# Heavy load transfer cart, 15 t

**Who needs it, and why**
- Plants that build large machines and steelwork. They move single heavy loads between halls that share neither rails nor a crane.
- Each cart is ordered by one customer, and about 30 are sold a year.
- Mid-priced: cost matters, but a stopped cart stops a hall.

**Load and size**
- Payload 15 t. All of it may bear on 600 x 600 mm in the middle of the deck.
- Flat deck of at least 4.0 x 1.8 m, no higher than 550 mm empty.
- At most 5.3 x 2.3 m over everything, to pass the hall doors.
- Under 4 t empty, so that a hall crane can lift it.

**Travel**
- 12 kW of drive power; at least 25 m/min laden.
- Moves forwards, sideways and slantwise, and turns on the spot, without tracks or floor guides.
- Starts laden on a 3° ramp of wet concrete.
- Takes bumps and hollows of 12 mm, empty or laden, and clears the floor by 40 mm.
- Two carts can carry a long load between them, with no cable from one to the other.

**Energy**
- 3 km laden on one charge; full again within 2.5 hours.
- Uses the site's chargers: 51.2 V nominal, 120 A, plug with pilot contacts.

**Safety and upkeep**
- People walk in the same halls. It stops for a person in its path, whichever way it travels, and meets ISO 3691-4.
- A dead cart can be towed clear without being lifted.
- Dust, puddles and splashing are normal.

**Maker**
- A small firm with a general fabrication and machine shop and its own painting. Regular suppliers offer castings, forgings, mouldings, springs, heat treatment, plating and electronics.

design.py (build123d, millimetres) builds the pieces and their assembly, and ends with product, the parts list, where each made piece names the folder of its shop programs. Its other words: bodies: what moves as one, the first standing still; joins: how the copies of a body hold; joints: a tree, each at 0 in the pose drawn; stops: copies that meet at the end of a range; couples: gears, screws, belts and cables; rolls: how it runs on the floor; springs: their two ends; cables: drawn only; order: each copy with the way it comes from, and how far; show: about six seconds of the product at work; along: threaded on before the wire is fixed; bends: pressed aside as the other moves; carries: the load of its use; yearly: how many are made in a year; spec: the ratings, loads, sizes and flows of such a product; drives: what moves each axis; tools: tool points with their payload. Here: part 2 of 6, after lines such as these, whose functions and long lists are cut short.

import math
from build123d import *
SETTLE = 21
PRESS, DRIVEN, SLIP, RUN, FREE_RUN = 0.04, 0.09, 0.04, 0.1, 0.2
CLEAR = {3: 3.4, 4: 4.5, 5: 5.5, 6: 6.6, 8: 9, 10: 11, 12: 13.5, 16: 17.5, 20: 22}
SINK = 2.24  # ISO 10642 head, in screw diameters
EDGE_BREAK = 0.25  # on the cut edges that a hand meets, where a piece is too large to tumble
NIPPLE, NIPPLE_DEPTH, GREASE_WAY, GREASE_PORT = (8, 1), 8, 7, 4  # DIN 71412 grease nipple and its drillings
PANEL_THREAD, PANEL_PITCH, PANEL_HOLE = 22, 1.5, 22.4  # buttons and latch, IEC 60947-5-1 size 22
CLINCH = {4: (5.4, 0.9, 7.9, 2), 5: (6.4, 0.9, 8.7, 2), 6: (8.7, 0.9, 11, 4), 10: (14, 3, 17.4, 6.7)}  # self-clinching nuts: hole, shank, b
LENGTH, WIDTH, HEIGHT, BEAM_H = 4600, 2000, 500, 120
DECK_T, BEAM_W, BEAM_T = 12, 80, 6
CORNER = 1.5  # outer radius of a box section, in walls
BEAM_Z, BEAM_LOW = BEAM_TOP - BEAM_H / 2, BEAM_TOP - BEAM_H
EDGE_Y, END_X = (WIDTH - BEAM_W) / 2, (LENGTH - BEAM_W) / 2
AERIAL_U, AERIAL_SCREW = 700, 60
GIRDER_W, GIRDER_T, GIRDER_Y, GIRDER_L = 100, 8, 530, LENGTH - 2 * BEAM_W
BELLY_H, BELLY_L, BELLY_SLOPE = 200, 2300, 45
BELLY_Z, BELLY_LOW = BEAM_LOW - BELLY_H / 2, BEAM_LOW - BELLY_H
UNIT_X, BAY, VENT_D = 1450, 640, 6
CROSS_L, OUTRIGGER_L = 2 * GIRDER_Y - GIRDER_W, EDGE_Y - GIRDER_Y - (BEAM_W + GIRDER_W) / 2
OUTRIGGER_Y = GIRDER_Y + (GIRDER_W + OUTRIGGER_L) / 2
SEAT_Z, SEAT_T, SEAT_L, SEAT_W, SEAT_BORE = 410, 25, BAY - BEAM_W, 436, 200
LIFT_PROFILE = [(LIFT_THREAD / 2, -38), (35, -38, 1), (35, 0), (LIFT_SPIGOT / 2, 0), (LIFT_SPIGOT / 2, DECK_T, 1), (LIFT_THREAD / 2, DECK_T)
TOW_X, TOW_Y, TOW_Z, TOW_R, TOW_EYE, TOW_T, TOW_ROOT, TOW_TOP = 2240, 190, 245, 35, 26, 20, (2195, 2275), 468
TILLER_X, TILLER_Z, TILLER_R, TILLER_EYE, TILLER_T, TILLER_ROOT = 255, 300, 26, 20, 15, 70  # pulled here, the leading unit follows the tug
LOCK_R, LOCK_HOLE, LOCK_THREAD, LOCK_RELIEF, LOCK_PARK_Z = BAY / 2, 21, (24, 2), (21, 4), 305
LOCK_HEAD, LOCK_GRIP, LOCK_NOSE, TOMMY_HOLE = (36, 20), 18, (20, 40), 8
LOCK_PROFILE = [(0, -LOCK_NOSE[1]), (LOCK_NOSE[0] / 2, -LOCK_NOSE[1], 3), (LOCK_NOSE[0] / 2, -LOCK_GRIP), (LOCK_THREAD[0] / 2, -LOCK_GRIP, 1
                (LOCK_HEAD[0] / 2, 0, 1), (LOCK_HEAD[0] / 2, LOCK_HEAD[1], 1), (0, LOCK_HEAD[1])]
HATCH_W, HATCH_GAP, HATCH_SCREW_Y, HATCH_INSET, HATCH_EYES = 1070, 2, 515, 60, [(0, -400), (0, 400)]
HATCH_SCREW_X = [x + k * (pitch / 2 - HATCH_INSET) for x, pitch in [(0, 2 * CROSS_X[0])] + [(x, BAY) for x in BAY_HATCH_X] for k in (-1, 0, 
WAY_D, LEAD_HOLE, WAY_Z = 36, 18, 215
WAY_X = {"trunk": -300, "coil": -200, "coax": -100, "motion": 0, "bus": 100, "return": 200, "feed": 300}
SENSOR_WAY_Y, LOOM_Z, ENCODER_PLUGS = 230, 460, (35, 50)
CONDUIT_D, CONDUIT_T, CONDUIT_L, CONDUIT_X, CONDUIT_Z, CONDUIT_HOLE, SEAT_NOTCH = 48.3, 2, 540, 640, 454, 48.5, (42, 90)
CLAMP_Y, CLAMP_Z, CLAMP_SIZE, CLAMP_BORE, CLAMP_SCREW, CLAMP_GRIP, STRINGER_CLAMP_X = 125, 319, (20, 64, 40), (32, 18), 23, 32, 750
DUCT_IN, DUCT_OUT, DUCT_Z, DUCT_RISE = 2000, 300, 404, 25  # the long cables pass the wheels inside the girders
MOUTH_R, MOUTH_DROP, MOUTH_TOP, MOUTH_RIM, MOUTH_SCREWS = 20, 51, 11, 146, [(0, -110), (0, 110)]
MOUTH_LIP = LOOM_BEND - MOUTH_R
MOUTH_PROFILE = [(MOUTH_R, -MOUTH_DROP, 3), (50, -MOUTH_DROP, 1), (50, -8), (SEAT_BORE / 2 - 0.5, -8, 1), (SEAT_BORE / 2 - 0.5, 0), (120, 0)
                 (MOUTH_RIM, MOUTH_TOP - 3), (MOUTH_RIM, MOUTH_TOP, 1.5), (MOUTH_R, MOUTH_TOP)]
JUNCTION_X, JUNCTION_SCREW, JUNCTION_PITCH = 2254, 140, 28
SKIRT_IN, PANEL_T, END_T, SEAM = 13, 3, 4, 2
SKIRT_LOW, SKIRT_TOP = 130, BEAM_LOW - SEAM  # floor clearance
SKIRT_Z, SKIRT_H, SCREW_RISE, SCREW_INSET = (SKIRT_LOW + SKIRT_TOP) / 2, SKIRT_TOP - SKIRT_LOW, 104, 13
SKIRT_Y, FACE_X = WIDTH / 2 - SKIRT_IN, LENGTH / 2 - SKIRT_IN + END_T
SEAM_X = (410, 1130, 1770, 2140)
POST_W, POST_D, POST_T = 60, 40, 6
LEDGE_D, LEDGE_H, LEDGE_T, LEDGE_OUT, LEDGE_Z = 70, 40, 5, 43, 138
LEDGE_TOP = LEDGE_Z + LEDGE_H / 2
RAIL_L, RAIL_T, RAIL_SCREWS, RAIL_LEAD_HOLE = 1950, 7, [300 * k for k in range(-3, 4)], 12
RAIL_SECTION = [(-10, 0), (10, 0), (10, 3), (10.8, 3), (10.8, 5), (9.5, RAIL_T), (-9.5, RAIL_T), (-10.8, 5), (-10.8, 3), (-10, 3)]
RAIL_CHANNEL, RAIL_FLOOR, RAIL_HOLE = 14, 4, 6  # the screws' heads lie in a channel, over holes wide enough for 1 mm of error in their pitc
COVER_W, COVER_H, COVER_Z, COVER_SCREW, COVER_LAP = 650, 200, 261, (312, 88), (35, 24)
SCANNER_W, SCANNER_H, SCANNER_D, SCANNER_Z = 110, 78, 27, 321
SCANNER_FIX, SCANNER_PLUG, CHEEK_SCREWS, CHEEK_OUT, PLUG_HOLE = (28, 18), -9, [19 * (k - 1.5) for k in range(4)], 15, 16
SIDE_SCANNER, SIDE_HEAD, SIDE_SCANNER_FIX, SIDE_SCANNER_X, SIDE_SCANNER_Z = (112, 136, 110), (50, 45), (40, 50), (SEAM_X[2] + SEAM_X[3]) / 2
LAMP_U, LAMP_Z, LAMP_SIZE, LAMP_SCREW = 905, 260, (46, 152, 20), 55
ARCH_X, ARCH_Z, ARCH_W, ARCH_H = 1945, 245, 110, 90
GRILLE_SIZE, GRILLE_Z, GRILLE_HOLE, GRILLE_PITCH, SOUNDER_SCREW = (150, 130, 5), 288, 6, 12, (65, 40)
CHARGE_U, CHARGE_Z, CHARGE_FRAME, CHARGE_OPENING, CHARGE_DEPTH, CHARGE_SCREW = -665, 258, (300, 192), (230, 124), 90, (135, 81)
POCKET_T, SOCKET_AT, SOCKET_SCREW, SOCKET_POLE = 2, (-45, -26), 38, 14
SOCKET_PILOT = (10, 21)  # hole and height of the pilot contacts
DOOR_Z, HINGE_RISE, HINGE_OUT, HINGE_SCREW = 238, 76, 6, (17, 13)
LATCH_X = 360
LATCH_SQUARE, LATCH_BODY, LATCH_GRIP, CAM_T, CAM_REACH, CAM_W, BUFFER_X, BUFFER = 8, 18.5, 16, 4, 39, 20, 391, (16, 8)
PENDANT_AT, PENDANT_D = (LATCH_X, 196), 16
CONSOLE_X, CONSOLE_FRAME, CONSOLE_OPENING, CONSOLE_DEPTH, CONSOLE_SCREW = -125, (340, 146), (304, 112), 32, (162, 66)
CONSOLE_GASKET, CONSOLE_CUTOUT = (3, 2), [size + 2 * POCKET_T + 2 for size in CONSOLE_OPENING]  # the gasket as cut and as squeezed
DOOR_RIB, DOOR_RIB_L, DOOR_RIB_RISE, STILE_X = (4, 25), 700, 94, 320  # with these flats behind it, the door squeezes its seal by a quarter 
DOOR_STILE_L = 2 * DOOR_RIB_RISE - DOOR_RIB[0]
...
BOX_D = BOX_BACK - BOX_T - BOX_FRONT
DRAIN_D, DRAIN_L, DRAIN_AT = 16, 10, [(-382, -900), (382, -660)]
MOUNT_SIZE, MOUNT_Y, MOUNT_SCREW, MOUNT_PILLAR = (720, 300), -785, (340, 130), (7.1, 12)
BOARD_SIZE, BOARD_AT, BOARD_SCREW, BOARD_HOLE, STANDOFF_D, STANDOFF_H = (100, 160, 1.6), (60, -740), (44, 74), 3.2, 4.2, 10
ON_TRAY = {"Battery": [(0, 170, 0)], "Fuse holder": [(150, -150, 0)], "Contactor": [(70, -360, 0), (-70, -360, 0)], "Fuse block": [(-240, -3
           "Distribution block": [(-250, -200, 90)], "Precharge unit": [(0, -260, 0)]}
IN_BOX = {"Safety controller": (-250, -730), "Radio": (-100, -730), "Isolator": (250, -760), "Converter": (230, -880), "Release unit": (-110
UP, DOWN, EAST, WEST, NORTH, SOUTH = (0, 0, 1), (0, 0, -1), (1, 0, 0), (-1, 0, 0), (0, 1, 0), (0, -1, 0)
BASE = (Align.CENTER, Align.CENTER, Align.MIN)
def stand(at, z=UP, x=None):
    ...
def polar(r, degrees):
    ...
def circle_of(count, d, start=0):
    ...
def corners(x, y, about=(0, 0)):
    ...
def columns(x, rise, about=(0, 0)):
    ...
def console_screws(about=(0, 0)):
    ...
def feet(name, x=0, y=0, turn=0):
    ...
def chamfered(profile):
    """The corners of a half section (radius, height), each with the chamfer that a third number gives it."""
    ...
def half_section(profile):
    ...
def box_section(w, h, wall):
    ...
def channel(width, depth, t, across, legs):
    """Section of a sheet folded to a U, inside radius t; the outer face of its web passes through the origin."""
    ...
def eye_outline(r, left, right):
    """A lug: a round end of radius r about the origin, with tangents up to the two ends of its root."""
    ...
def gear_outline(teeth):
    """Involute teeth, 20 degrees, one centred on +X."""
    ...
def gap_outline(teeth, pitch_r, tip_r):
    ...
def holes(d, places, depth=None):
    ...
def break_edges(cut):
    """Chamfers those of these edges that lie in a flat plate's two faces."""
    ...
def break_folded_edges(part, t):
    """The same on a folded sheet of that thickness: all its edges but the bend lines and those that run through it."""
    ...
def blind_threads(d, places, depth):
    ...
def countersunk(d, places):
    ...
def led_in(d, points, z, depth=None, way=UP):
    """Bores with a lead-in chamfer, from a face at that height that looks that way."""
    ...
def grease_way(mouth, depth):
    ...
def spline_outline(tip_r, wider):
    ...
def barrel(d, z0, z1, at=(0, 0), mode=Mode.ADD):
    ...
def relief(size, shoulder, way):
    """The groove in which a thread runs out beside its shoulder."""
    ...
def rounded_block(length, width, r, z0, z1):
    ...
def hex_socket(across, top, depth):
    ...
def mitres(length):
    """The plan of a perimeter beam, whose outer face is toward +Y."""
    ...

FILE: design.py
def end_beam(aerials):
    with BuildPart() as part:
        extrude(box_section(BEAM_W, BEAM_H, BEAM_T), WIDTH / 2, both=True)
        extrude(mitres(2 * EDGE_Y), BEAM_H, both=True, mode=Mode.INTERSECT)
        holes(5, [(x, JUNCTION_X - END_X, -BEAM_H / 2) for x in (-JUNCTION_SCREW, JUNCTION_SCREW)], 2 * BEAM_T)
        for u in aerials:
            holes(LEAD_HOLE, [stand((-u, 0, 0), NORTH)])
            holes(4, [stand((k - u, BEAM_W / 2, 0), NORTH) for k in (-AERIAL_SCREW, AERIAL_SCREW)], 2 * BEAM_T)
    return part.part


def make_front_beam():
    return end_beam((-AERIAL_U, AERIAL_U))


def make_rear_beam():
    return end_beam(())


def make_girder():
    with BuildPart() as part:
        extrude(box_section(GIRDER_W, BEAM_H, GIRDER_T), GIRDER_L / 2, both=True)
        holes(8, [(x, GIRDER_Y - HATCH_SCREW_Y, BEAM_H / 2) for x in HATCH_SCREW_X], 2 * GIRDER_T)
        holes(WAY_D, [(s * DUCT_IN, 0, -BEAM_H / 2) for s in (-1, 1)], 2 * GIRDER_T)
        holes(WAY_D, [stand((s * DUCT_OUT, GIRDER_W / 2, DUCT_Z - BEAM_Z), NORTH) for s in (-1, 1)], 2 * GIRDER_T)
    return part.part


def make_belly_girder():
    run = BELLY_H * math.tan(math.radians(BELLY_SLOPE))
    with BuildPart() as part:
        extrude(box_section(GIRDER_W, BELLY_H, GIRDER_T), BELLY_L / 2 + run, both=True)
        with BuildSketch(Plane.XZ):
            Polygon((run - BELLY_L / 2, -BELLY_H), (BELLY_L / 2 - run, -BELLY_H), (BELLY_L / 2 + run, BELLY_H), (-BELLY_L / 2 - run, BELLY_H), align=None)
        extrude(amount=GIRDER_W, both=True, mode=Mode.INTERSECT)
        holes(WAY_D, [stand((x, 0, WAY_Z - BELLY_Z), NORTH) for x in WAY_X.values()])
        tray_x = [*BATTERY_TRAY_SCREWS, *(s * DRIVE_X + x for s in (-1, 1) for x in DRIVE_TRAY_SCREWS)]
        holes(8, [(x, 0, -BELLY_H / 2) for x in tray_x], 2 * GIRDER_T)
        holes(8, [stand((s * BOX_SCREW_X, -GIRDER_W / 2, z - BELLY_Z), NORTH) for s in (-1, 1) for z in BOX_SCREW_Z], 2 * GIRDER_T)
    return part.part


def closed_member(length, vent=0):
    """Welded shut at both ends, so it has a vent and drain."""
    with BuildPart() as part:
        extrude(box_section(BEAM_W, BEAM_H, BEAM_T), length / 2, both=True)
        holes(VENT_D, [(vent, 0, -BEAM_H / 2)], 2 * BEAM_T)
    return part.part


def make_cross_member():
    with BuildPart() as part:
        add(closed_member(CROSS_L, vent=CROSS_L / 4))
        holes(LOCK_HOLE, [(0, 0, -BEAM_H / 2)], 2 * BEAM_T)
    return part.part


def make_loom_member():
    with BuildPart() as part:
        extrude(box_section(BEAM_W, BEAM_H, BEAM_T), CROSS_L / 2, both=True)
        holes(WAY_D, [stand((s * SENSOR_WAY_Y, 0, LOOM_Z - BEAM_Z), NORTH) for s in (-1, 1)])
        holes(CONDUIT_HOLE, [stand((0, 0, CONDUIT_Z - BEAM_Z), NORTH)])
    return part.part


def make_loom_conduit():
    with BuildPart() as part:
        with BuildSketch(Plane.YZ):
            Circle(CONDUIT_D / 2)
            Circle(CONDUIT_D / 2 - CONDUIT_T, mode=Mode.SUBTRACT)
        extrude(amount=CONDUIT_L)
    return part.part


def make_outrigger():
    return closed_member(OUTRIGGER_L)


def make_unit_seat():
    with BuildPart() as part:
        with BuildSketch():
            Rectangle(SEAT_L, SEAT_W)
            with Locations((-SEAT_L / 2, 0)):
                RectangleRounded(2 * SEAT_NOTCH[0], SEAT_NOTCH[1], 15, mode=Mode.SUBTRACT)  # room for the conduit's mouth
        extrude(amount=SEAT_T)
        Hole(SEAT_BORE / 2)
        led_in(RING_SPLIT - 2 + RUN, [(0, 0)], 0, SEAT_PILOT, DOWN)  # pilot for the inner ring
        holes(DOWEL_HOLE, [polar(INNER_CIRCLE / 2, 90 + DOWEL_ANGLE)])
        holes(CLEAR[12], circle_of(RING_SCREWS, INNER_CIRCLE))
        holes(CLEAR[20], [polar(STOP_R, s * STOP_ANGLE) for s in (-1, 1)])
        holes(SWITCH_THREAD[0], [polar(SWITCH_R, s * SWITCH_ANGLE) for s in (-1, 1)])
        holes(CLEAR[6], [(s * BRACKET_SCREW[0], BRACKET_SCREW[1]) for s in (-1, 1)])
        blind_threads(5, [(*p, SEAT_T) for p in MOUTH_SCREWS], 11)
        holes(FIXING_D, corners(*FIXING["Unit seat"]))
    return part.part


def make_caster_seat():
    width, corner, depth = CASTER_PAD
    with BuildPart() as part:
        with Locations((0, OUTRIGGER_Y - CASTER_Y)):
            Box(SEAT_L, OUTRIGGER_L, SEAT_T, align=BASE)
        extrude(*rounded_block(width, width, corner, 0, depth), mode=Mode.SUBTRACT)
        led_in(KINGPIN_HEAD, [(0, 0)], depth, way=DOWN)
        holes(20, corners(CASTER_BOLT, CASTER_BOLT))
        holes(FIXING_D, corners(*FIXING["Caster seat"]))
    return part.part


def make_lifting_boss():
    with BuildPart() as part:
        revolve(half_section(LIFT_PROFILE), Axis.Z)
    return part.part


def make_tow_lug():
    """Welded under an end beam, with a heel up its inner face."""
    left, right = [(x - TOW_X, BEAM_LOW - TOW_Z) for x in TOW_ROOT]
    with BuildPart() as part:
        with BuildSketch():
            add(eye_outline(TOW_R, left, right))
            with Locations(left):
                Rectangle(GIRDER_L / 2 - TOW_ROOT[0], TOW_TOP - BEAM_LOW, align=Align.MIN)
        extrude(amount=TOW_T, dir=UP)
        Hole(TOW_EYE / 2)
        holes(LOCK_THREAD[0], [(0, LOCK_PARK_Z - TOW_Z)])
    return part.part


def make_lock_pin():
    with BuildPart() as part:
        revolve(half_section(LOCK_PROFILE), Axis.Z)
        revolve(relief(LOCK_RELIEF, 0, -1), Axis.Z, mode=Mode.SUBTRACT)
        holes(TOMMY_HOLE, [stand((0, 0, LOCK_HEAD[1] / 2), EAST)])
    return part.part


# ---------------------------------------------------------------- Skirts


def post(threads):
    """An upright along X, with its origin at the height of the skirt's middle and its screwed face toward +Z."""
    with BuildPart() as part:
        with BuildSketch(Plane.YZ.offset(SKIRT_LOW - SKIRT_Z)):
            RectangleRounded(POST_W, POST_D, CORNER * POST_T)
            RectangleRounded(POST_W - 2 * POST_T, POST_D - 2 * POST_T, (CORNER - 1) * POST_T, mode=Mode.SUBTRACT)
        extrude(amount=BEAM_LOW - SKIRT_LOW)
        chamfer(part.edges().group_by(Axis.X)[0], EDGE_BREAK)
        for d, places in threads.items():
            holes(d, [(v, -u, POST_D / 2) for u, v in places], 1.5 * POST_T)
    return part.part


def hinge_screws(u):
    return [(u, DOOR_Z - SKIRT_Z + a * HINGE_RISE + b * HINGE_SCREW[1]) for a in (-1, 1) for b in (-1, 1)]


def make_skirt_post():
    return post({6: columns(SCREW_INSET, SCREW_RISE)})


def make_hinge_post():
    return post({6: [(POST_W / 2 - SCREW_INSET, 0)], 5: hinge_screws(POST_W / 2 - HINGE_SCREW[0])})


def panel(pitch):
    with BuildPart() as part:
        extrude(*rounded_block(pitch - SEAM, SKIRT_H, 2, 0, PANEL_T))
        break_edges(part.edges())
        holes(CLEAR[6], columns(pitch / 2 - SCREW_INSET, SCREW_RISE))
    return part.part


def make_middle_panel():
    return panel(2 * SEAM_X[0])


def make_long_panel():
    return panel(SEAM_X[1] - SEAM_X[0])


def make_caster_panel():
    return panel(SEAM_X[2] - SEAM_X[1])


def make_short_panel():
    return panel(SEAM_X[3] - SEAM_X[2])


def make_sounder_panel():
    x, sill = ARCH_X - (SEAM_X[2] + SEAM_X[3]) / 2, ARCH_Z - SKIRT_Z
    spring = sill + ARCH_H - ARCH_W / 2
    with BuildPart() as part:
        add(make_short_panel())
        with BuildSketch():
            with BuildLine():
                Polyline((x - ARCH_W / 2, spring), (x - ARCH_W / 2, sill), (x + ARCH_W / 2, sill), (x + ARCH_W / 2, spring))
                ThreePointArc((x + ARCH_W / 2, spring), (x, sill + ARCH_H), (x - ARCH_W / 2, spring))
            make_face()
        extrude(amount=PANEL_T, mode=Mode.SUBTRACT)
        break_edges(part.edges(Select.LAST))
    return part.part


def make_scanner_panel():
    rise = SIDE_SCANNER_Z - SKIRT_Z
    with BuildPart() as part:
        add(make_short_panel())
        holes(CLEAR[5], corners(*SIDE_SCANNER_FIX, (0, rise)))
        holes(PLUG_HOLE, [(0, rise)])
    return part.part


def make_grille():
    with BuildPart() as part:
        extrude(*rounded_block(*GRILLE_SIZE[:2], 5, 0, GRILLE_SIZE[2]))
        holes(GRILLE_HOLE, [(0, 0), *circle_of(6, 2 * GRILLE_PITCH), *circle_of(12, 4 * GRILLE_PITCH), *circle_of(18, 6 * GRILLE_PITCH)])
        holes(4, corners(*SOUNDER_SCREW))
    return part.part


def make_hinge_panel():
    half = (SEAM_X[1] - SEAM_X[0]) / 2
    with BuildPart() as part:
        extrude(*rounded_block(2 * half - SEAM, SKIRT_H, 2, 0, PANEL_T))
        break_edges(part.edges())
        holes(CLEAR[6], columns(half - SCREW_INSET, SCREW_RISE)[:3] + [(half - SCREW_INSET, 0)])
        holes(CLEAR[5], hinge_screws(half - HINGE_SCREW[0]))
    return part.part


def make_door():
    console = (CONSOLE_X, DOOR_Z - SKIRT_Z)
    with BuildPart() as part:
        with BuildSketch():
            RectangleRounded(2 * SEAM_X[0] - SEAM, SKIRT_H, 2)
            with Locations(console):
                RectangleRounded(*CONSOLE_CUTOUT, 1.5, mode=Mode.SUBTRACT)
        extrude(amount=PANEL_T)
        break_edges(part.edges())
        holes(CLINCH[4][0], console_screws(console))
        holes(CLINCH[5][0], hinge_screws(HINGE_SCREW[0] - SEAM_X[0]))
        holes(PANEL_HOLE, [(LATCH_X, DOOR_Z - SKIRT_Z)])
        holes(PENDANT_D + 0.4, [(PENDANT_AT[0], PENDANT_AT[1] - SKIRT_Z)])
    return part.part


def door_flat(length):
    with BuildPart() as part:
        Box(length, *DOOR_RIB)
    return part.part


def make_door_rib():
    return door_flat(DOOR_RIB_L)


def make_door_stile():
    return door_flat(DOOR_STILE_L)


def make_latch_cam():
    with BuildPart() as part:
        with BuildSketch():
            with Locations(((CAM_REACH - CAM_W / 2) / 2, 0)):
                SlotOverall(CAM_REACH + CAM_W / 2, CAM_W)
            Rectangle(LATCH_SQUARE + 0.2, LATCH_SQUARE + 0.2, mode=Mode.SUBTRACT)
        extrude(amount=CAM_T)
    return part.part


def end_skirt(charging, as_cut):
    """The end face with both corner returns; Y is the height above the floor."""
    with BuildPart() as part:
        extrude(channel(2 * (SKIRT_Y + END_T), FACE_X - SEAM_X[3], END_T, EAST, DOWN), BEAM_LOW, dir=NORTH)
        for depth, height in ((LENGTH, SKIRT_LOW), (LEDGE_D - LEDGE_OUT, LEDGE_TOP)):
            Box(WIDTH, height, depth, align=(Align.CENTER, Align.MIN, Align.MAX), mode=Mode.SUBTRACT)
        with BuildSketch():
            with Locations((0, COVER_Z)):
                RectangleRounded(COVER_W - 2 * COVER_LAP[0], COVER_H - 2 * COVER_LAP[1], 10)
            if charging:
                with Locations((CHARGE_U, CHARGE_Z)):
                    RectangleRounded(*(s + 2 * POCKET_T + 2 for s in CHARGE_OPENING), 2)
        extrude(amount=-END_T, mode=Mode.SUBTRACT)
        if not as_cut:
            break_folded_edges(part, END_T)
        holes(CLINCH[6][0], columns(*COVER_SCREW, (0, COVER_Z)) + (corners(*CHARGE_SCREW, (CHARGE_U, CHARGE_Z)) if charging else []))
        holes(CLEAR[5], corners(LAMP_U, LAMP_SCREW, (0, LAMP_Z)))
        holes(PLUG_HOLE, [(-LAMP_U, LAMP_Z), (LAMP_U, LAMP_Z)])
    return part.part


def make_front_skirt(as_cut=False):
    return end_skirt(True, as_cut)


def make_rear_skirt(as_cut=False):
    return end_skirt(False, as_cut)


def make_ledge():
    with BuildPart() as part:
        extrude(box_section(LEDGE_H, LEDGE_D, LEDGE_T), SKIRT_Y, both=True)
        holes(5, [(u, 0, LEDGE_D / 2) for u in RAIL_SCREWS], 2 * LEDGE_T)
        holes(LEAD_HOLE, [(JUNCTION_PITCH, 0)])
    return part.part


def make_ledge_cap():
    with BuildPart() as part:
        extrude(*rounded_block(LEDGE_D, LEDGE_H, CORNER * LEDGE_T, 0, END_T))
    return part.part


def rail_outline():
    half, crest = RAIL_CHANNEL / 2, RAIL_SECTION.index(max(RAIL_SECTION, key=lambda p: p[1])) + 1
    return [*RAIL_SECTION[:crest], (half, RAIL_T), (half, RAIL_FLOOR), (-half, RAIL_FLOOR), (-half, RAIL_T), *RAIL_SECTION[crest:]]


def make_edge_rail():
    with BuildPart() as part:
        with BuildSketch(Plane.YZ):
            Polygon(*rail_outline(), align=None)
        extrude(amount=RAIL_L / 2, both=True)
        holes(RAIL_HOLE, [(u, 0) for u in RAIL_SCREWS])
        holes(RAIL_LEAD_HOLE, [(JUNCTION_PITCH, 0)])
    return part.part


def make_end_cover():
    with BuildPart() as part:
        extrude(*rounded_block(COVER_W, COVER_H, 3, 0, PANEL_T))
        break_edges(part.edges())
        holes(CLEAR[6], columns(*COVER_SCREW))
        holes(CLINCH[5][0], corners(*SCANNER_FIX, (0, SCANNER_Z - COVER_Z + SCANNER_PLUG)))
        holes(PLUG_HOLE, [(0, SCANNER_Z - COVER_Z + SCANNER_PLUG)])
    return part.part


def make_scanner_bracket():
    with BuildPart() as part:
        extrude(channel(SCANNER_W, SCANNER_D, PANEL_T, EAST, UP), SCANNER_H / 2, both=True)
        holes(CLEAR[5], corners(*SCANNER_FIX, (0, SCANNER_PLUG)))
        holes(PLUG_HOLE, [(0, SCANNER_PLUG)])
        holes(CLEAR[4], [stand((0, v, CHEEK_OUT), EAST) for v in CHEEK_SCREWS])
    return part.part


def bezel(size, opening, screws, d, t=PANEL_T, metal=True):
    with BuildPart() as part:
        with BuildSketch():
            RectangleRounded(*size, 3)
            RectangleRounded(*opening, 2, mode=Mode.SUBTRACT)
        extrude(amount=t)
        if metal:
            break_edges(part.edges())
        holes(CLEAR[d], screws)
    return part.part


def pan(opening, depth):
    """A sheet folded up on four sides round an opening of that size."""
    # The corners are welded shut, but drawn open as they leave the brake
    with BuildPart() as part:
        for across, (inside, along) in ((EAST, opening), (NORTH, opening[::-1])):
            extrude(channel(inside + 2 * POCKET_T, depth, POCKET_T, across, UP), along / 2 - POCKET_T, both=True)
    return part.part


def make_charge_frame():
    return bezel(CHARGE_FRAME, CHARGE_OPENING, corners(*CHARGE_SCREW), 6)


def make_charge_pocket():
    with BuildPart() as part:
        add(pan(CHARGE_OPENING, CHARGE_DEPTH))
        for d, u, v in ((CLEAR[5], SOCKET_SCREW, 0), (PLUG_HOLE + 4, SOCKET_POLE, 0), (SOCKET_PILOT[0], SOCKET_POLE, SOCKET_PILOT[1])):
            holes(d, [(SOCKET_AT[0] + s * u, SOCKET_AT[1] + v) for s in (-1, 1)])
    return part.part


def make_console_frame():
    return bezel(CONSOLE_FRAME, CONSOLE_OPENING, console_screws(), 4)


def make_console_gasket():  # closed-cell EPDM, unsqueezed
    return bezel(CONSOLE_FRAME, CONSOLE_CUTOUT, console_screws(), 4, CONSOLE_GASKET[0], metal=False)


def make_console_pan(as_cut=False):
    with BuildPart() as part:
        add(pan(CONSOLE_OPENING, CONSOLE_DEPTH))
        with BuildSketch():
            with Locations((SCREEN_U, 0)):
                RectangleRounded(*SCREEN_WINDOW, 2)
        extrude(amount=POCKET_T, mode=Mode.SUBTRACT)
        if not as_cut:
            break_edges(part.edges(Select.LAST))
        holes(CLEAR[3], corners(*SCREEN_SCREW, (SCREEN_U, 0)))
        holes(PANEL_HOLE, BUTTON_AT.values())
    return part.part


# ---------------------------------------------------------------- Drive unit


def make_floor_plate():
    with BuildPart() as part:
        Box(2 * FRAME_HALF, 2 * FRAME_IN, PLATE_T, align=BASE)
        break_edges(part.edges())
        holes(SPRING_POCKET[0], [(*p, PLATE_T) for p in SPRING_AT], SPRING_POCKET[1])
        led_in(GUIDE_SEAT[0], GUIDE_AT, PLATE_T, GUIDE_SEAT[1])
        holes(POCKET_DRAIN, SPRING_AT)
        Hole(BUFFER_PIN[1] / 2)
        holes(CLEAR[16], GUIDE_AT)
        holes(FIXING_D, corners(*FIXING["Floor plate"]))
    return part.part


def gearbox_bolts():
    return [(x + SLOT_X, y) for x, y in circle_of(4, GEARBOX_CIRCLE, 45)]


def block_screws(origin=0):
    return corners(BLOCK_SCREW, BLOCK_RISE, (SLOT_X - origin, 0))


def make_side_plate():
    """The origin is on the axle; the outer face lies at Z = 0."""
    with BuildPart() as part:
        with BuildSketch() as outline:
            with Locations((SIDE_MIDDLE, 0)):
                Rectangle(FRAME_NOSE + FRAME_HALF, SIDE_H)
            chamfer(outline.vertices().group_by(Axis.X)[-1].sort_by(Axis.Y)[-1], 70)
            fillet(outline.vertices().group_by(Axis.X)[0], 10)
            with Locations((SLOT_X, 0)):
                SlotCenterToCenter(TENSION, GEARBOX_PILOT + 0.4, mode=Mode.SUBTRACT)
        extrude(amount=PLATE_T)
        break_edges(part.edges())
        with BuildSketch():
            with Locations(*gearbox_bolts()):
                SlotCenterToCenter(TENSION, CLEAR[10])
        extrude(amount=PLATE_T, mode=Mode.SUBTRACT)
        led_in(SEAL_LAND, [(0, 0)], PLATE_T)
        holes(10, block_screws())
        holes(CLEAR[12], circle_of(STUB_SCREWS, STUB_CIRCLE))
        holes(FIXING_D, corners(*FIXING["Side plate"], (SIDE_MIDDLE, 0)))
        blind_threads(6, [stand((x, SIDE_H / 2, PLATE_T / 2), NORTH) for x in GUARD_SCREW_X + HOOD_SCREW_X], 11)
    return part.part


def make_frame_wall():
    with BuildPart() as part:
        Box(2 * FRAME_IN, WALL_H, WALL_T, align=BASE)
        holes(12, [(-JACK_Y, AXLE_Z - FLOOR_TOP - WALL_H / 2)])
    return part.part


def make_stub_axle():
    with BuildPart() as part:
        revolve(half_section(STUB_PROFILE), Axis.Z)
        revolve(relief(AXLE_RELIEF, STUB_CONES[1] - 2, 1), Axis.Z, mode=Mode.SUBTRACT)
        holes(12, circle_of(STUB_SCREWS, STUB_CIRCLE))
    return part.part


def make_drive_hub():
    with BuildPart() as part:
        revolve(half_section(HUB_PROFILE), Axis.Z)
        blind_threads(8, circle_of(SPROCKET_SCREWS, SPROCKET_CIRCLE), 24)
        blind_threads(8, [(*p, HUB_FACE) for p in circle_of(HUB_SCREWS, CAP_CIRCLE)], 15)
    return part.part


def make_hub_cap():
    with BuildPart() as part:
        revolve(half_section(CAP_PROFILE), Axis.Z)
        holes(CLEAR[8], circle_of(HUB_SCREWS, CAP_CIRCLE))
    return part.part


def sprocket(profile, teeth, pitch_r, tip_r, groove_r):
    with BuildPart() as part:
        revolve(half_section(profile), Axis.Z)
        revolve(half_section([(groove_r, -ROW_GAP), (tip_r + 1, -ROW_GAP), (tip_r + 1, ROW_GAP), (groove_r, ROW_GAP)]), Axis.Z, mode=Mode.SUBTRACT)
        gap = extrude(gap_outline(teeth, pitch_r, tip_r), ROWS + 1, both=True, mode=Mode.PRIVATE)
        with PolarLocations(0, teeth):
            add(gap, mode=Mode.SUBTRACT)
    return part.part


def make_wheel_sprocket():
    with BuildPart() as part:
        add(sprocket(BIG_PROFILE, BIG_TEETH, BIG_R, BIG_TIP, BIG_GROOVE))
        holes(CLEAR[8], circle_of(SPROCKET_SCREWS, SPROCKET_CIRCLE))
    return part.part

def make_motor_sprocket():
    with BuildPart() as part:
        add(sprocket(SMALL_PROFILE, SMALL_TEETH, SMALL_R, SMALL_TIP, SMALL_GROOVE))
        extrude(spline_outline(OUTPUT_D / 2, SLIP), -SMALL_BACK, both=True, mode=Mode.SUBTRACT)  # fit 9H
    return part.part


def make_bearing_block():
    with BuildPart() as part:
        Box(BLOCK_SIZE[2], *BLOCK_SIZE[:2], align=(Align.MIN, Align.CENTER, Align.CENTER))
        holes(CLEAR[10], [stand((0, s * BLOCK_SCREW, 0), EAST) for s in (-1, 1)])
    return part.part


def make_bearing_plate():
    """Slides with the gearbox as the chain is tensioned."""
    with BuildPart() as part:
        with BuildSketch():
            RectangleRounded(*BEARING_PLATE[:2], 8)
            with Locations(*corners(BLOCK_SCREW, BLOCK_RISE)):
                SlotCenterToCenter(TENSION, CLEAR[10], mode=Mode.SUBTRACT)
        extrude(amount=BEARING_PLATE[2])
        led_in(OUTBOARD[1], [(0, 0)], 0, way=DOWN)
        holes(FIXING_D, corners(*FIXING["Bearing plate"]))
    return part.part


def make_end_washer():
    with BuildPart() as part:
        revolve(half_section(END_WASHER_PROFILE), Axis.Z)
    return part.part


def make_chain_guard(as_cut=False):
    """Closes the chain in as far as the tyre; the origin is abreast of the axle, in the web's outer face."""
    reach, bend = GUARD_OUT - FRAME_IN, 2 * GUARD_T
    with BuildPart() as part:
        with Locations((GUARD_NOSE + bend + GUARD_RELIEF, 0)):
            add(extrude(channel(GUARD_H, reach, GUARD_T, NORTH, UP), -GUARD_NOSE, dir=EAST, mode=Mode.PRIVATE))
        extrude(channel(-2 * GUARD_NOSE, reach - PLATE_T - NOSE_GAP, GUARD_T, EAST, UP), GUARD_H / 2 - bend - GUARD_RELIEF, both=True)
        split(bisect_by=Plane.YZ.offset(GUARD_END), keep=Keep.BOTTOM)
        Box(-2 * GUARD_RIM, GUARD_H, GUARD_OUT - HOOD_OUT, align=BASE, mode=Mode.SUBTRACT)
        barrel(WHEEL_D + 2 * GUARD_GAP, 0, GUARD_T, mode=Mode.SUBTRACT)
        if not as_cut:
            break_folded_edges(part, GUARD_T)
        holes(CLEAR[6], [stand((x, GUARD_H / 2, reach - PLATE_T / 2), NORTH) for x in GUARD_SCREW_X], bend)
    return part.part


def make_sprocket_hood(as_cut=False):
    """Closes the rest, between side plate and wheel; X runs inward from the wheel."""
    reach, bend = HOOD_OUT - FRAME_IN, 2 * GUARD_T
    with BuildPart() as part:
        extrude(channel(GUARD_H, HOOD_X - GUARD_END - 1, GUARD_T, NORTH, UP), reach, dir=EAST)
        with Locations((reach, 0)):
            Box(2 * (PLATE_T + 1), GUARD_H, 2 * bend, align=BASE, mode=Mode.SUBTRACT)
        if not as_cut:
            break_folded_edges(part, GUARD_T)
        holes(CLEAR[6], [stand((reach - PLATE_T / 2, GUARD_H / 2, HOOD_X - x), NORTH) for x in HOOD_SCREW_X], bend)
    return part.part


def make_guide_post():
    with BuildPart() as part:
        revolve(half_section(GUIDE_PROFILE), Axis.Z)
        blind_threads(16, [(0, 0, -GUIDE_SEAT[1])], GUIDE_THREADS[0])
        blind_threads(10, [(0, 0, GUIDE_TOP)], GUIDE_THREADS[1])
    return part.part


def make_guide_cap():
    with BuildPart() as part:
        Cylinder(GUIDE_CAP[0] / 2, GUIDE_CAP[1], align=BASE)
        countersunk(10, [(0, 0, GUIDE_CAP[1])])
    return part.part


def make_guide_sleeve():
    with BuildPart() as part:
        revolve(half_section(SLEEVE_PROFILE), Axis.Z)
        holes(CLEAR[8], circle_of(4, SLEEVE_CIRCLE, 45))
    return part.part


def coil_spring(outside, wire, fitted):
    with BuildPart() as part:
        Cylinder(outside / 2, fitted, align=BASE)
        Hole(outside / 2 - wire)
    return part.part


def make_spring():
    return coil_spring(SPRING_D, SPRING_WIRE, SPRING_FITTED)


def make_cradle_plate():
    with BuildPart() as part:
        with BuildSketch():
            RectangleRounded(*CRADLE_SIZE, 15)
            with Locations((0, -CRADLE_SIZE[1] / 2), (0, CRADLE_SIZE[1] / 2)):
                RectangleRounded(CRADLE_NOTCH[0], 2 * CRADLE_NOTCH[1], 6, mode=Mode.SUBTRACT)
        extrude(amount=PLATE_T)
        holes(SPRING_POCKET[0], SPRING_AT, SPRING_POCKET[1])
        Hole(BUFFER_POCKET[0] / 2, BUFFER_POCKET[1])
        led_in(SLEEVE_D, GUIDE_AT, 0, way=DOWN)
        holes(8, [(x + u, y + v) for x, y in GUIDE_AT for u, v in circle_of(4, SLEEVE_CIRCLE, 45)])
        holes(FIXING_D, corners(*FIXING["Cradle plate"]))
    return part.part


def make_cradle_lug():
    """Its sloping shoulders land flat on the turntable at each end of the rocker's swing."""
    height = lambda y: (TABLE_Z - PIN_Z - y * math.sin(math.radians(ROCK))) / math.cos(math.radians(ROCK))
    right = [(EAR[1], CRADLE_TOP - PIN_Z), (EAR[1], height(EAR[1])), (EAR[0], height(EAR[0]))]
    with BuildPart() as part:
        with BuildSketch():
            Polygon(*right, *[(-x, y) for x, y in reversed(right)], align=None)
        extrude(amount=PLATE_T)
        led_in(PIN_BUSH_D, [(0, 0)], PLATE_T)
    return part.part


def make_rocker_bush():
    with BuildPart() as part:
        revolve(half_section(PIN_BUSH_PROFILE), Axis.Z)
    return part.part


def make_rocker_pin():
    with BuildPart() as part:
        revolve(half_section(PIN_PROFILE), Axis.Z)
        with Locations((0, KEEPER_SEAT, LUG_X + PLATE_T + KEEPER_SIZE[2] / 2)):
            Box(PIN_D, PIN_D, KEEPER_SLOT, align=(Align.CENTER, Align.MIN, Align.CENTER), mode=Mode.SUBTRACT)
        for s, end in ((-1, PIN_PROFILE[0][1]), (1, PIN_PROFILE[-1][1])):
            grease_way(stand((0, 0, end), (0, 0, s)), s * end - PIN_PORT + GREASE_PORT)
            holes(GREASE_PORT, [stand((PIN_D / 2, 0, s * PIN_PORT), EAST)], PIN_D / 2)
    return part.part


def make_keeper():
    with BuildPart() as part:
        with BuildSketch():
            with Locations((0, KEEPER_SEAT + 0.1 + KEEPER_SIZE[1] / 2)):
                RectangleRounded(*KEEPER_SIZE[:2], 4)
        extrude(amount=KEEPER_SIZE[2])
        holes(CLEAR[8], [(s * KEEPER_SCREW[0], KEEPER_SCREW[1]) for s in (-1, 1)])
    return part.part


def make_turntable_lug():
    with BuildPart() as part:
        extrude(eye_outline(LUG_R, (-LUG_TOP_W / 2, TABLE_Z - PIN_Z), (LUG_TOP_W / 2, TABLE_Z - PIN_Z)), PLATE_T, dir=UP)
        led_in(PIN_D, [(0, 0)], PLATE_T)
        holes(8, [(s * KEEPER_SCREW[0], KEEPER_SCREW[1]) for s in (-1, 1)])
    return part.part


def make_turntable():
    with BuildPart() as part:
        with BuildSketch():
            Circle(TABLE_D / 2)
            with Locations((ARM_R / 2, 0)):
                RectangleRounded(ARM_R, ARM_W, 5)
        extrude(amount=TABLE_T - RING_PILOT)
        Cylinder((RING_SPLIT + 2 - RUN) / 2, TABLE_T, align=BASE)  # pilot for the outer ring
        Hole(TABLE_BORE / 2)
        holes(CLEAR[12], circle_of(RING_SCREWS, OUTER_CIRCLE, 180 / RING_SCREWS))
        holes(FIXING_D, corners(*FIXING["Turntable"]))
        holes(LOCK_THREAD[0], [(LOCK_R, 0)])
        blind_threads(5, corners(CLAMP_SCREW, CLAMP_Y), 10)
    return part.part


def make_tiller_lug():
    with BuildPart() as part:
        extrude(eye_outline(TILLER_R, *[(s * TILLER_ROOT / 2, TABLE_Z - TILLER_Z) for s in (-1, 1)]), TILLER_T, dir=UP)
        Hole(TILLER_EYE / 2)
    return part.part


def make_stop_post():
    with BuildPart() as part:
        revolve(half_section(STOP_PROFILE), Axis.Z)
        blind_threads(20, [(0, 0, STOP_L)], STOP_THREAD)
    return part.part


def make_loom_guide():
    """A trumpet that keeps the bundle on the swivel's axis, sets its bend, and roofs the seat's screws."""
    with BuildPart() as part:
        revolve(half_section(MOUTH_PROFILE), Axis.Z)
        fillet(part.edges().filter_by(GeomType.CIRCLE).group_by(Axis.Z)[-1].sort_by(SortBy.RADIUS)[0], MOUTH_LIP)
        countersunk(5, [(*p, MOUTH_TOP) for p in MOUTH_SCREWS])
    return part.part


def make_encoder_bracket():
    x, y = BRACKET_SCREW[0], BRACKET_SCREW[1] - PINION_Y
    with BuildPart() as part:
        with BuildSketch() as outline:
            Polygon((-x - 16, y - 14), (x + 16, y - 14), (x + 16, y + 20), (30, 38), (-30, 38), (-x - 16, y + 20), align=None)
            fillet(outline.vertices(), 6)
            with Locations((0, -PINION_Y)):
                Circle(BRACKET_CLEAR, mode=Mode.SUBTRACT)
        extrude(amount=BRACKET_T)
        Hole(ENCODER_PILOT / 2 + 0.15)
        holes(CLEAR[4], circle_of(3, ENCODER_CIRCLE, 90))
        holes(6, [(-x, y), (x, y)])
    return part.part


def make_pinion():
    with BuildPart() as part:
        revolve(half_section(PINION_PROFILE), Axis.Z)
        extrude(gear_outline(PINION_TEETH), 2 * PINION_W, both=True, mode=Mode.INTERSECT)
        with Locations(stand((0, 0, -PINION_HUB[1] / 2), EAST)):
            Cylinder(5 / 2, PINION_HUB[0], align=BASE, mode=Mode.SUBTRACT)
    return part.part


# ---------------------------------------------------------------- Caster


def make_caster_plate():
    with BuildPart() as part:
        extrude(*rounded_block(CASTER_PLATE, CASTER_PLATE, 30, 0, CASTER_PLATE_T))
        Hole(THRUST_GROOVE / 2, THRUST_SINK)
        barrel(THRUST_BEARING[0] - RUN, 0, THRUST_SINK)  # centres the shaft washer
        led_in(KINGPIN_D, [(0, 0)], CASTER_PLATE_T)
        grease_way(stand((CASTER_PLATE / 2, 0, SWIVEL_PORT[1]), EAST), CASTER_PLATE / 2 - SWIVEL_PORT[0] + GREASE_PORT)
        holes(GREASE_PORT, [(SWIVEL_PORT[0], 0)], SWIVEL_PORT[1])
        holes(CLEAR[20], corners(CASTER_BOLT, CASTER_BOLT))
        holes(FIXING_D, corners(*FIXING["Caster plate"]))
    return part.part


def make_kingpin():
    with BuildPart() as part:
        revolve(half_section(KINGPIN_PROFILE), Axis.Z)
        revolve(relief(KINGPIN_RELIEF, KINGPIN_SEAT, -1), Axis.Z, mode=Mode.SUBTRACT)
    return part.part


def make_fork_head():
    with BuildPart() as part:
        revolve(half_section(FORK_PROFILE), Axis.Z)
    return part.part


def make_fork_leg(stock=0):
    """The origin is on the axle of the empty cart; stock is what the blank has on each horn."""
    root, slot = FORK_Z - AXLE_Z, (SLIDER_W + HORN_PLAY) / 2
    with BuildPart() as part:
        with BuildSketch():
            Polygon((-HORNS_W / 2, HORN_FOOT), (HORNS_W / 2, HORN_FOOT), (HORNS_W / 2, root), (-LEG_ROOT / 2 - TRAIL, root), align=None)
            Rectangle(2 * (slot - stock), 2 * HORN_CROWN, mode=Mode.SUBTRACT)
            RectangleRounded(BUFFER_NOTCH, 2 * BUFFER_SEAT, 5, mode=Mode.SUBTRACT)
            with Locations((-slot, HORN_CROWN), (slot, HORN_CROWN)):
                Circle(HORN_RELIEF, mode=Mode.SUBTRACT)
        extrude(amount=LEG_T)
        blind_threads(10, [stand((s * STAY_SCREW, HORN_FOOT, LEG_T / 2), NORTH) for s in (-1, 1)], STAY_THREAD)
        blind_threads(CASTER_BUFFER[2], [stand((0, BUFFER_SEAT, LEG_T / 2), NORTH)], CASTER_BUFFER[3] + 2)
        holes(FIXING_D, corners(*FIXING["Fork leg"]))
    return part.part


def make_spring_cap():
    with BuildPart() as part:
        with BuildSketch():
            Circle(AXLE_BOX_W / 2)
            Rectangle(AXLE_BOX_W, COIL_Y - LEG_OUT, align=(Align.CENTER, Align.MAX))
        extrude(amount=COIL_CAP_T)
        Hole(COIL_POCKET[0] / 2, COIL_POCKET[1])
        Hole(SPRING_PIN[1] / 2)
    return part.part


def make_horn_stay():
    with BuildPart() as part:
        extrude(*rounded_block(HORNS_W, STAY_W, 5, 0, STAY_T))
        holes(CLEAR[10], [(-STAY_SCREW, 0), (STAY_SCREW, 0)])
    return part.part


def make_slider():
    """Z runs outward along the axle."""
    with BuildPart() as part:
        Box(AXLE_BOX_H, *SLIDER_FLANGE, align=BASE)
        Box(AXLE_BOX_H, SLIDER_W, SLIDER_L, align=BASE)
        for z, way in ((0, DOWN), (SLIDER_L, UP)):
            led_in(2 * JOURNAL_R, [(0, 0)], z, way=way)
    return part.part


def make_axle_box():
    """Z runs outward along the axle, and X up."""
    with BuildPart() as part:
        Box(AXLE_BOX_H, AXLE_BOX_W, AXLE_BOX_W, align=BASE)
        for z, way in ((0, DOWN), (AXLE_BOX_W, UP)):
            led_in(2 * JOURNAL_R, [(0, 0)], z, way=way)
        holes(COIL_POCKET[0], [stand((AXLE_BOX_H / 2, 0, AXLE_BOX_W / 2), EAST)], COIL_POCKET[1])
        holes(POCKET_DRAIN, [stand((0, s * COIL_DRAIN_R, AXLE_BOX_W / 2), EAST) for s in (-1, 1)])
    return part.part


def make_outer_spring():
    return coil_spring(*OUTER_COIL[:2], COIL_FITTED)


def make_caster_hub():
    with BuildPart() as part:
        revolve(half_section(CASTER_HUB_PROFILE), Axis.Z)
    return part.part


def make_caster_axle():
    with BuildPart() as part:
        revolve(half_section(CASTER_AXLE_PROFILE), Axis.Z)
        revolve(relief(AXLE_RELIEF, AXLE_BOX_OUT - 2, 1), Axis.Z, mode=Mode.SUBTRACT)
    return part.part


def make_caster_spacer():
    with BuildPart() as part:
        revolve(half_section(SPACER_PROFILE), Axis.Z)
    return part.part


# ---------------------------------------------------------------- Trays and controller


def tray(length, screws, as_cut):
    with BuildPart() as part:
        extrude(channel(length, TRAY_LIP, TRAY_T, EAST, DOWN), TRAY_W / 2, both=True)
        if not as_cut:
            break_folded_edges(part, TRAY_T)
        holes(CLEAR[8], [(x, s * GIRDER_Y) for x in screws for s in (-1, 1)])
    return part.part


def make_battery_tray(as_cut=False):
    with BuildPart() as part:
        add(tray(BATTERY_TRAY_L, BATTERY_TRAY_SCREWS, as_cut))
        holes(CLINCH[10][0], feet("Battery", *ON_TRAY["Battery"][0]))
        holes(5, [p for name, places in ON_TRAY.items() if name != "Battery" for place in places for p in feet(name, *place)])
    return part.part


def make_drive_tray(as_cut=False):
    with BuildPart() as part:
        add(tray(DRIVE_TRAY_L, DRIVE_TRAY_SCREWS, as_cut))
        holes(5, [p for s in (-1, 1) for p in feet("Servo drive", 0, s * DRIVE_Y)])
    return part.part


def make_control_box():
    """Floor and sides. Back, roof and front frame are seam-welded to it; the origin is under the middle of its back edge."""
    with BuildPart() as part:
        extrude(channel(BOX_W, BOX_TOP - BOX_T - BOX_LOW, BOX_T, EAST, UP), BOX_D, dir=SOUTH)
        holes(CLEAR[5], corners(*MOUNT_SCREW, (0, MOUNT_Y - BOX_BACK + BOX_T)))
        holes(DRAIN_D + 0.4, [(x, y - BOX_BACK + BOX_T) for x, y in DRAIN_AT])
    return part.part


def make_box_back():
    middle = (BOX_LOW + BOX_TOP) / 2
    with BuildPart() as part:
        Box(BOX_W, BOX_TOP - BOX_LOW, BOX_T, align=BASE)
        break_edges(part.edges())
        holes(WAY_D, [(x, WAY_Z - middle) for x in WAY_X.values()])
        holes(CLEAR[8], [(s * BOX_SCREW_X, z - middle) for s in (-1, 1) for z in BOX_SCREW_Z])
    return part.part


def make_box_roof():
    with BuildPart() as part:
        Box(BOX_W, BOX_D, BOX_T, align=BASE)
    return part.part


def make_box_frame():
    with BuildPart() as part:
        with BuildSketch():
            Rectangle(BOX_W, 2 * (BOX_TOP - SKIRT_Z))
            with Locations((RIM_X, 0)):
                RectangleRounded(*RIM_OPENING, 10, mode=Mode.SUBTRACT)
        extrude(amount=RIM_T)
        break_edges(part.edges())
    return part.part


def make_mounting_plate():
    with BuildPart() as part:
        extrude(*rounded_block(*MOUNT_SIZE, 5, 0, BOX_T))
        break_edges(part.edges())
        holes(MOUNT_PILLAR[0], corners(*MOUNT_SCREW))
        holes(CLINCH[4][0], [p for name, (x, y) in IN_BOX.items() for p in feet(name, x, y - MOUNT_Y)])
        holes(STANDOFF_D, corners(*BOARD_SCREW, (BOARD_AT[0], BOARD_AT[1] - MOUNT_Y)))
    return part.part


def make_controller_board():
    with BuildPart() as part:
        Box(*BOARD_SIZE, align=BASE)
        holes(BOARD_HOLE, corners(*BOARD_SCREW))
    return part.part


# ---------------------------------------------------------------- Bought: fasteners


def shank(d, length):
    return [(0, -length), (d / 2, -length, min(0.6, 0.12 * d)), (d / 2, 0)]


def make_cap_screw(d, length):  # ISO 4762
    head, key = {3: (5.5, 2.5), 4: (7, 3), 5: (8.5, 4), 6: (10, 5), 8: (13, 6), 10: (16, 8), 12: (18, 10), 16: (24, 14), 20: (30, 17)}[d]
    with BuildPart() as part:
        revolve(half_section(shank(d, length) + [(head / 2, 0), (head / 2, d, d / 10), (0, d)]), Axis.Z)
        extrude(*hex_socket(key, d, 0.55 * d), mode=Mode.SUBTRACT)
    return part.part


def make_button_screw(d, length):  # ISO 7380
    head, key = {3: (5.7, 2), 4: (7.6, 2.5), 5: (9.5, 3), 6: (10.5, 4)}[d]
    high = 0.55 * d
    with BuildPart() as part:
        with BuildSketch(Plane.XZ):
            with BuildLine():
                Polyline((0.65 * key, high), (0, high), *chamfered(shank(d, length)), (head / 2, 0), (head / 2, 0.15 * high))
                RadiusArc((head / 2, 0.15 * high), (0.65 * key, high), -0.55 * head)
            make_face()
        revolve(axis=Axis.Z)
        extrude(*hex_socket(key, high, 0.6 * high), mode=Mode.SUBTRACT)
    return part.part


def make_countersunk_screw(d, length):  # ISO 10642
    with BuildPart() as part:
        revolve(half_section(shank(d, length)[:2] + [(d / 2, (1 - SINK) * d / 2), (SINK * d / 2, 0), (0, 0)]), Axis.Z)
        extrude(*hex_socket({5: 3, 8: 5, 10: 6}[d], 0, 0.4 * d), mode=Mode.SUBTRACT)
    return part.part


def make_hex_bolt(d, length):  # ISO 4017
    across, high = {10: (16, 6.4), 12: (18, 7.5), 16: (24, 10), 20: (30, 12.5)}[d]
    with BuildPart() as part:
        revolve(half_section(shank(d, length) + [(0, 0)]), Axis.Z)
        extrude(*hex_socket(across, high, high))
    return part.part


def make_set_screw(d, length, key):  # ISO 4026
    with BuildPart() as part:
        revolve(half_section(shank(d, length) + [(0, 0)]), Axis.Z)
        extrude(*hex_socket(key, 0, 0.4 * length), mode=Mode.SUBTRACT)
    return part.part


def make_nut(d, across, high):
    with BuildPart() as part:
        extrude(*hex_socket(across, high, high))
        Hole(d / 2)
    return part.part


def make_ring(bore, outside, high):
    with BuildPart() as part:
        Cylinder(outside / 2, high, align=BASE)
        Hole(bore / 2)
    return part.part


def make_clinch_nut(d):
    hole, shank_length, outside, high = CLINCH[d]
    with BuildPart() as part:
        barrel(hole, -shank_length, 0)
        barrel(outside, 0, high)
        Hole(d / 2)
    return part.part


def make_lock_nut(d, outside):  # slotted, with a nylon ring
    with BuildPart() as part:
        revolve(half_section([(d / 2, 0), (outside / 2, 0, 2), (outside / 2, NUT_T, 1), (d / 2, NUT_T)]), Axis.Z)
        with PolarLocations(outside / 2, 4):
            Box(6, 7, NUT_T, align=BASE, mode=Mode.SUBTRACT)
    return part.part


def make_dowel(d, length):  # ISO 2338
    with BuildPart() as part:
        revolve(half_section([(0, 0), (d / 2, 0, 0.5), (d / 2, length, 0.5), (0, length)]), Axis.Z)
    return part.part


def make_grease_nipple():  # DIN 71412 A
    with BuildPart() as part:
        revolve(half_section(shank(NIPPLE[0], 5.5) + [(NIPPLE[0] / 2, 3), (2.4, 5), (3.25, 7), (2, 9.5), (0, 9.5)]), Axis.Z)
        extrude(*hex_socket(9, 3, 3))
    return part.part


def make_buffer(d, high, stud, length):
    with BuildPart() as part:
        revolve(half_section(shank(stud, length) + [(d / 2, 0), (d / 2, high, 2), (0, high)]), Axis.Z)
    return part.part


def make_elastomer_spring(outside, bore):  # as the load squeezes it
    high = ELASTOMER_FREE - SETTLE
    belly = outside / 2 * (1.5 * math.sqrt(ELASTOMER_FREE / high) - 0.5)
    with BuildPart() as part:
        with BuildSketch(Plane.XZ):
            with BuildLine():
                Polyline((outside / 2, high), (bore / 2, high), (bore / 2, 0), (outside / 2, 0))
                ThreePointArc((outside / 2, 0), (belly, high / 2), (outside / 2, high))
            make_face()
        revolve(axis=Axis.Z)
    return part.part


def make_elastomer_pin(d, stud, length):
    with BuildPart() as part:
        revolve(half_section(shank(stud, length) + [(d / 2, 0), (d / 2, ELASTOMER_PIN_L, 1.5), (0, ELASTOMER_PIN_L)]), Axis.Z)
        extrude(*hex_socket(d / 2, ELASTOMER_PIN_L, d / 2), mode=Mode.SUBTRACT)
    return part.part


# ---------------------------------------------------------------- Bought: bearings and drive


def race(size):
    """Both ends of a tapered bearing's outer raceway; Z = 0 is the back of its cone."""
    bore, outside, width, cup = size
    return (outside / 2 - 0.08 * (outside - bore), width - cup), (outside / 2 - 0.18 * (outside - bore), width)


def make_cup(size):
    wide, narrow = race(size)
    with BuildPart() as part:
        revolve(half_section([wide, (size[1] / 2, wide[1], 0.5), (size[1] / 2, narrow[1], 1), narrow]), Axis.Z)
    return part.part


def make_cone(size):
    # The inner ring, with its rollers as one band
    (r0, z0), (r1, z1) = race(size)
    rib, top = size[0] / 2 + 0.18 * (size[1] - size[0]), z1 - 2
    with BuildPart() as part:
        revolve(half_section([(size[0] / 2, 0, 1), (rib, 0), (rib, z0), (r0 - 0.03, z0), (r1 - 0.03 + (r0 - r1) * 2 / (z1 - z0), top), (size[0] / 2, top, 0.5)]), Axis.Z)
    return part.part


def make_thrust_washer(upper):
    # One half of a 51130; the lower one carries the balls, as one band
    bore, outside, high = THRUST_BEARING
    with BuildPart() as part:
        barrel(*((SHAFT_WASHER_D, high - 9, high) if upper else (outside, 0, 9)))
        Hole(bore / 2)
        with Locations((0, 0, high / 2)):
            Torus((bore + outside) / 4, 8.02 if upper else 8, mode=Mode.SUBTRACT if upper else Mode.ADD)
    return part.part


def make_ball_race(size, outer):
    # One ring of a sealed ball bearing; the inner one carries the balls, as one band
    bore, outside, width = size
    wall, ball = 0.14 * (outside - bore), 0.15 * (outside - bore)
    r0, r1 = (outside / 2 - wall, outside / 2) if outer else (bore / 2, bore / 2 + wall)
    with BuildPart() as part:
        revolve(half_section([(r0, 0, 0.5), (r1, 0, 0.5), (r1, width, 0.5), (r0, width, 0.5)]), Axis.Z)
        with Locations((0, 0, width / 2)):
            Torus((bore + outside) / 4, ball + 0.02 * outer, mode=Mode.SUBTRACT if outer else Mode.ADD)
    return part.part


def make_guide_bush():  # its bore as fitted, its outside with the oversize that it is sold with
    return make_ring(GUIDE_BUSH[0], GUIDE_BUSH[1] + DRIVEN, GUIDE_BUSH[2])


def make_wiper():  # unsqueezed
    r, outside, high = WIPER[0] / 2 - 0.3, WIPER[1] / 2 + 0.1, WIPER[2]
    with BuildPart() as part:
        revolve(half_section([(r + 1, 0), (outside, 0, 0.5), (outside, high), (r, high), (r, high - 1)]), Axis.Z)
    return part.part


def make_v_ring():  # unsqueezed
    r, outside, high = V_RING[0] / 2 - 0.3, V_RING[1] / 2, V_RING[2] + 0.5
    with BuildPart() as part:
        revolve(half_section([(r, 0), (outside, 0), (outside, 3.5), (r + 3, 4), (outside, high - 1), (outside - 1.5, high), (r, 5)]), Axis.Z)
    return part.part


def make_swivel_cap():  # unsqueezed
    r, high = SWIVEL_CAP[0] / 2 + 0.1, SWIVEL_CAP[1]
    with BuildPart() as part:
        revolve(half_section([(0, 0), (r, 0), (r, high, 0.5), (r - 3, high), (r - 3, 2), (0, 2)]), Axis.Z)
    return part.part

def make_lip_seal(size):  # DIN 3760, unsqueezed
    r, outside, high = size[0] / 2 - 0.3, size[1] / 2 + 0.1, size[2]
    with BuildPart() as part:
        revolve(half_section([(r + 1, 0), (outside, 0, 0.5), (outside, high), (r, high), (r, high - 3), (r + 4, high - 3), (r + 4, 2), (r + 1, 2)]), Axis.Z)
    return part.part


def make_tyre(width):
    bore = (RIM_D - DRIVEN) / 2  # the steel band is sold 0.4 under the rim, and is drawn stretched on
    with BuildPart() as part:
        revolve(half_section([(bore, -width / 2, 1), (WHEEL_D / 2, -width / 2), (WHEEL_D / 2, width / 2), (bore, width / 2, 1)]), Axis.Z)
        fillet(part.edges().filter_by(GeomType.CIRCLE).sort_by(SortBy.RADIUS)[-2:], 6)
    return part.part


def ball_track(play):
    r, z = RING_SPLIT / 2, RING_H / 2
    return half_section([(r - 10 - play, z), (r, z - 10 - play), (r + 10 + play, z), (r, z + 10 + play)])


def make_inner_ring():
    with BuildPart() as part:
        revolve(half_section([(RING_BORE / 2, RING_STEP, 1), (RING_SPLIT / 2 - 1, RING_STEP), (RING_SPLIT / 2 - 1, RING_H, 0.5), (RING_BORE / 2, RING_H, 1)]), Axis.Z)
        revolve(ball_track(0), Axis.Z)
        holes(12, [(*p, RING_H) for p in circle_of(RING_SCREWS, INNER_CIRCLE)], 30)
        holes(DOWEL[0] - PRESS, [(*polar(INNER_CIRCLE / 2, DOWEL_ANGLE), RING_H)], DOWEL_SUNK)
    return part.part


def make_outer_ring():
    with BuildPart() as part:
        extrude(gear_outline(RING_TEETH), RING_H - RING_STEP, dir=UP)
        Hole(RING_SPLIT / 2 + 1)
        revolve(ball_track(0.05), Axis.Z, mode=Mode.SUBTRACT)
        holes(12, circle_of(RING_SCREWS, OUTER_CIRCLE, 180 / RING_SCREWS))
    return part.part
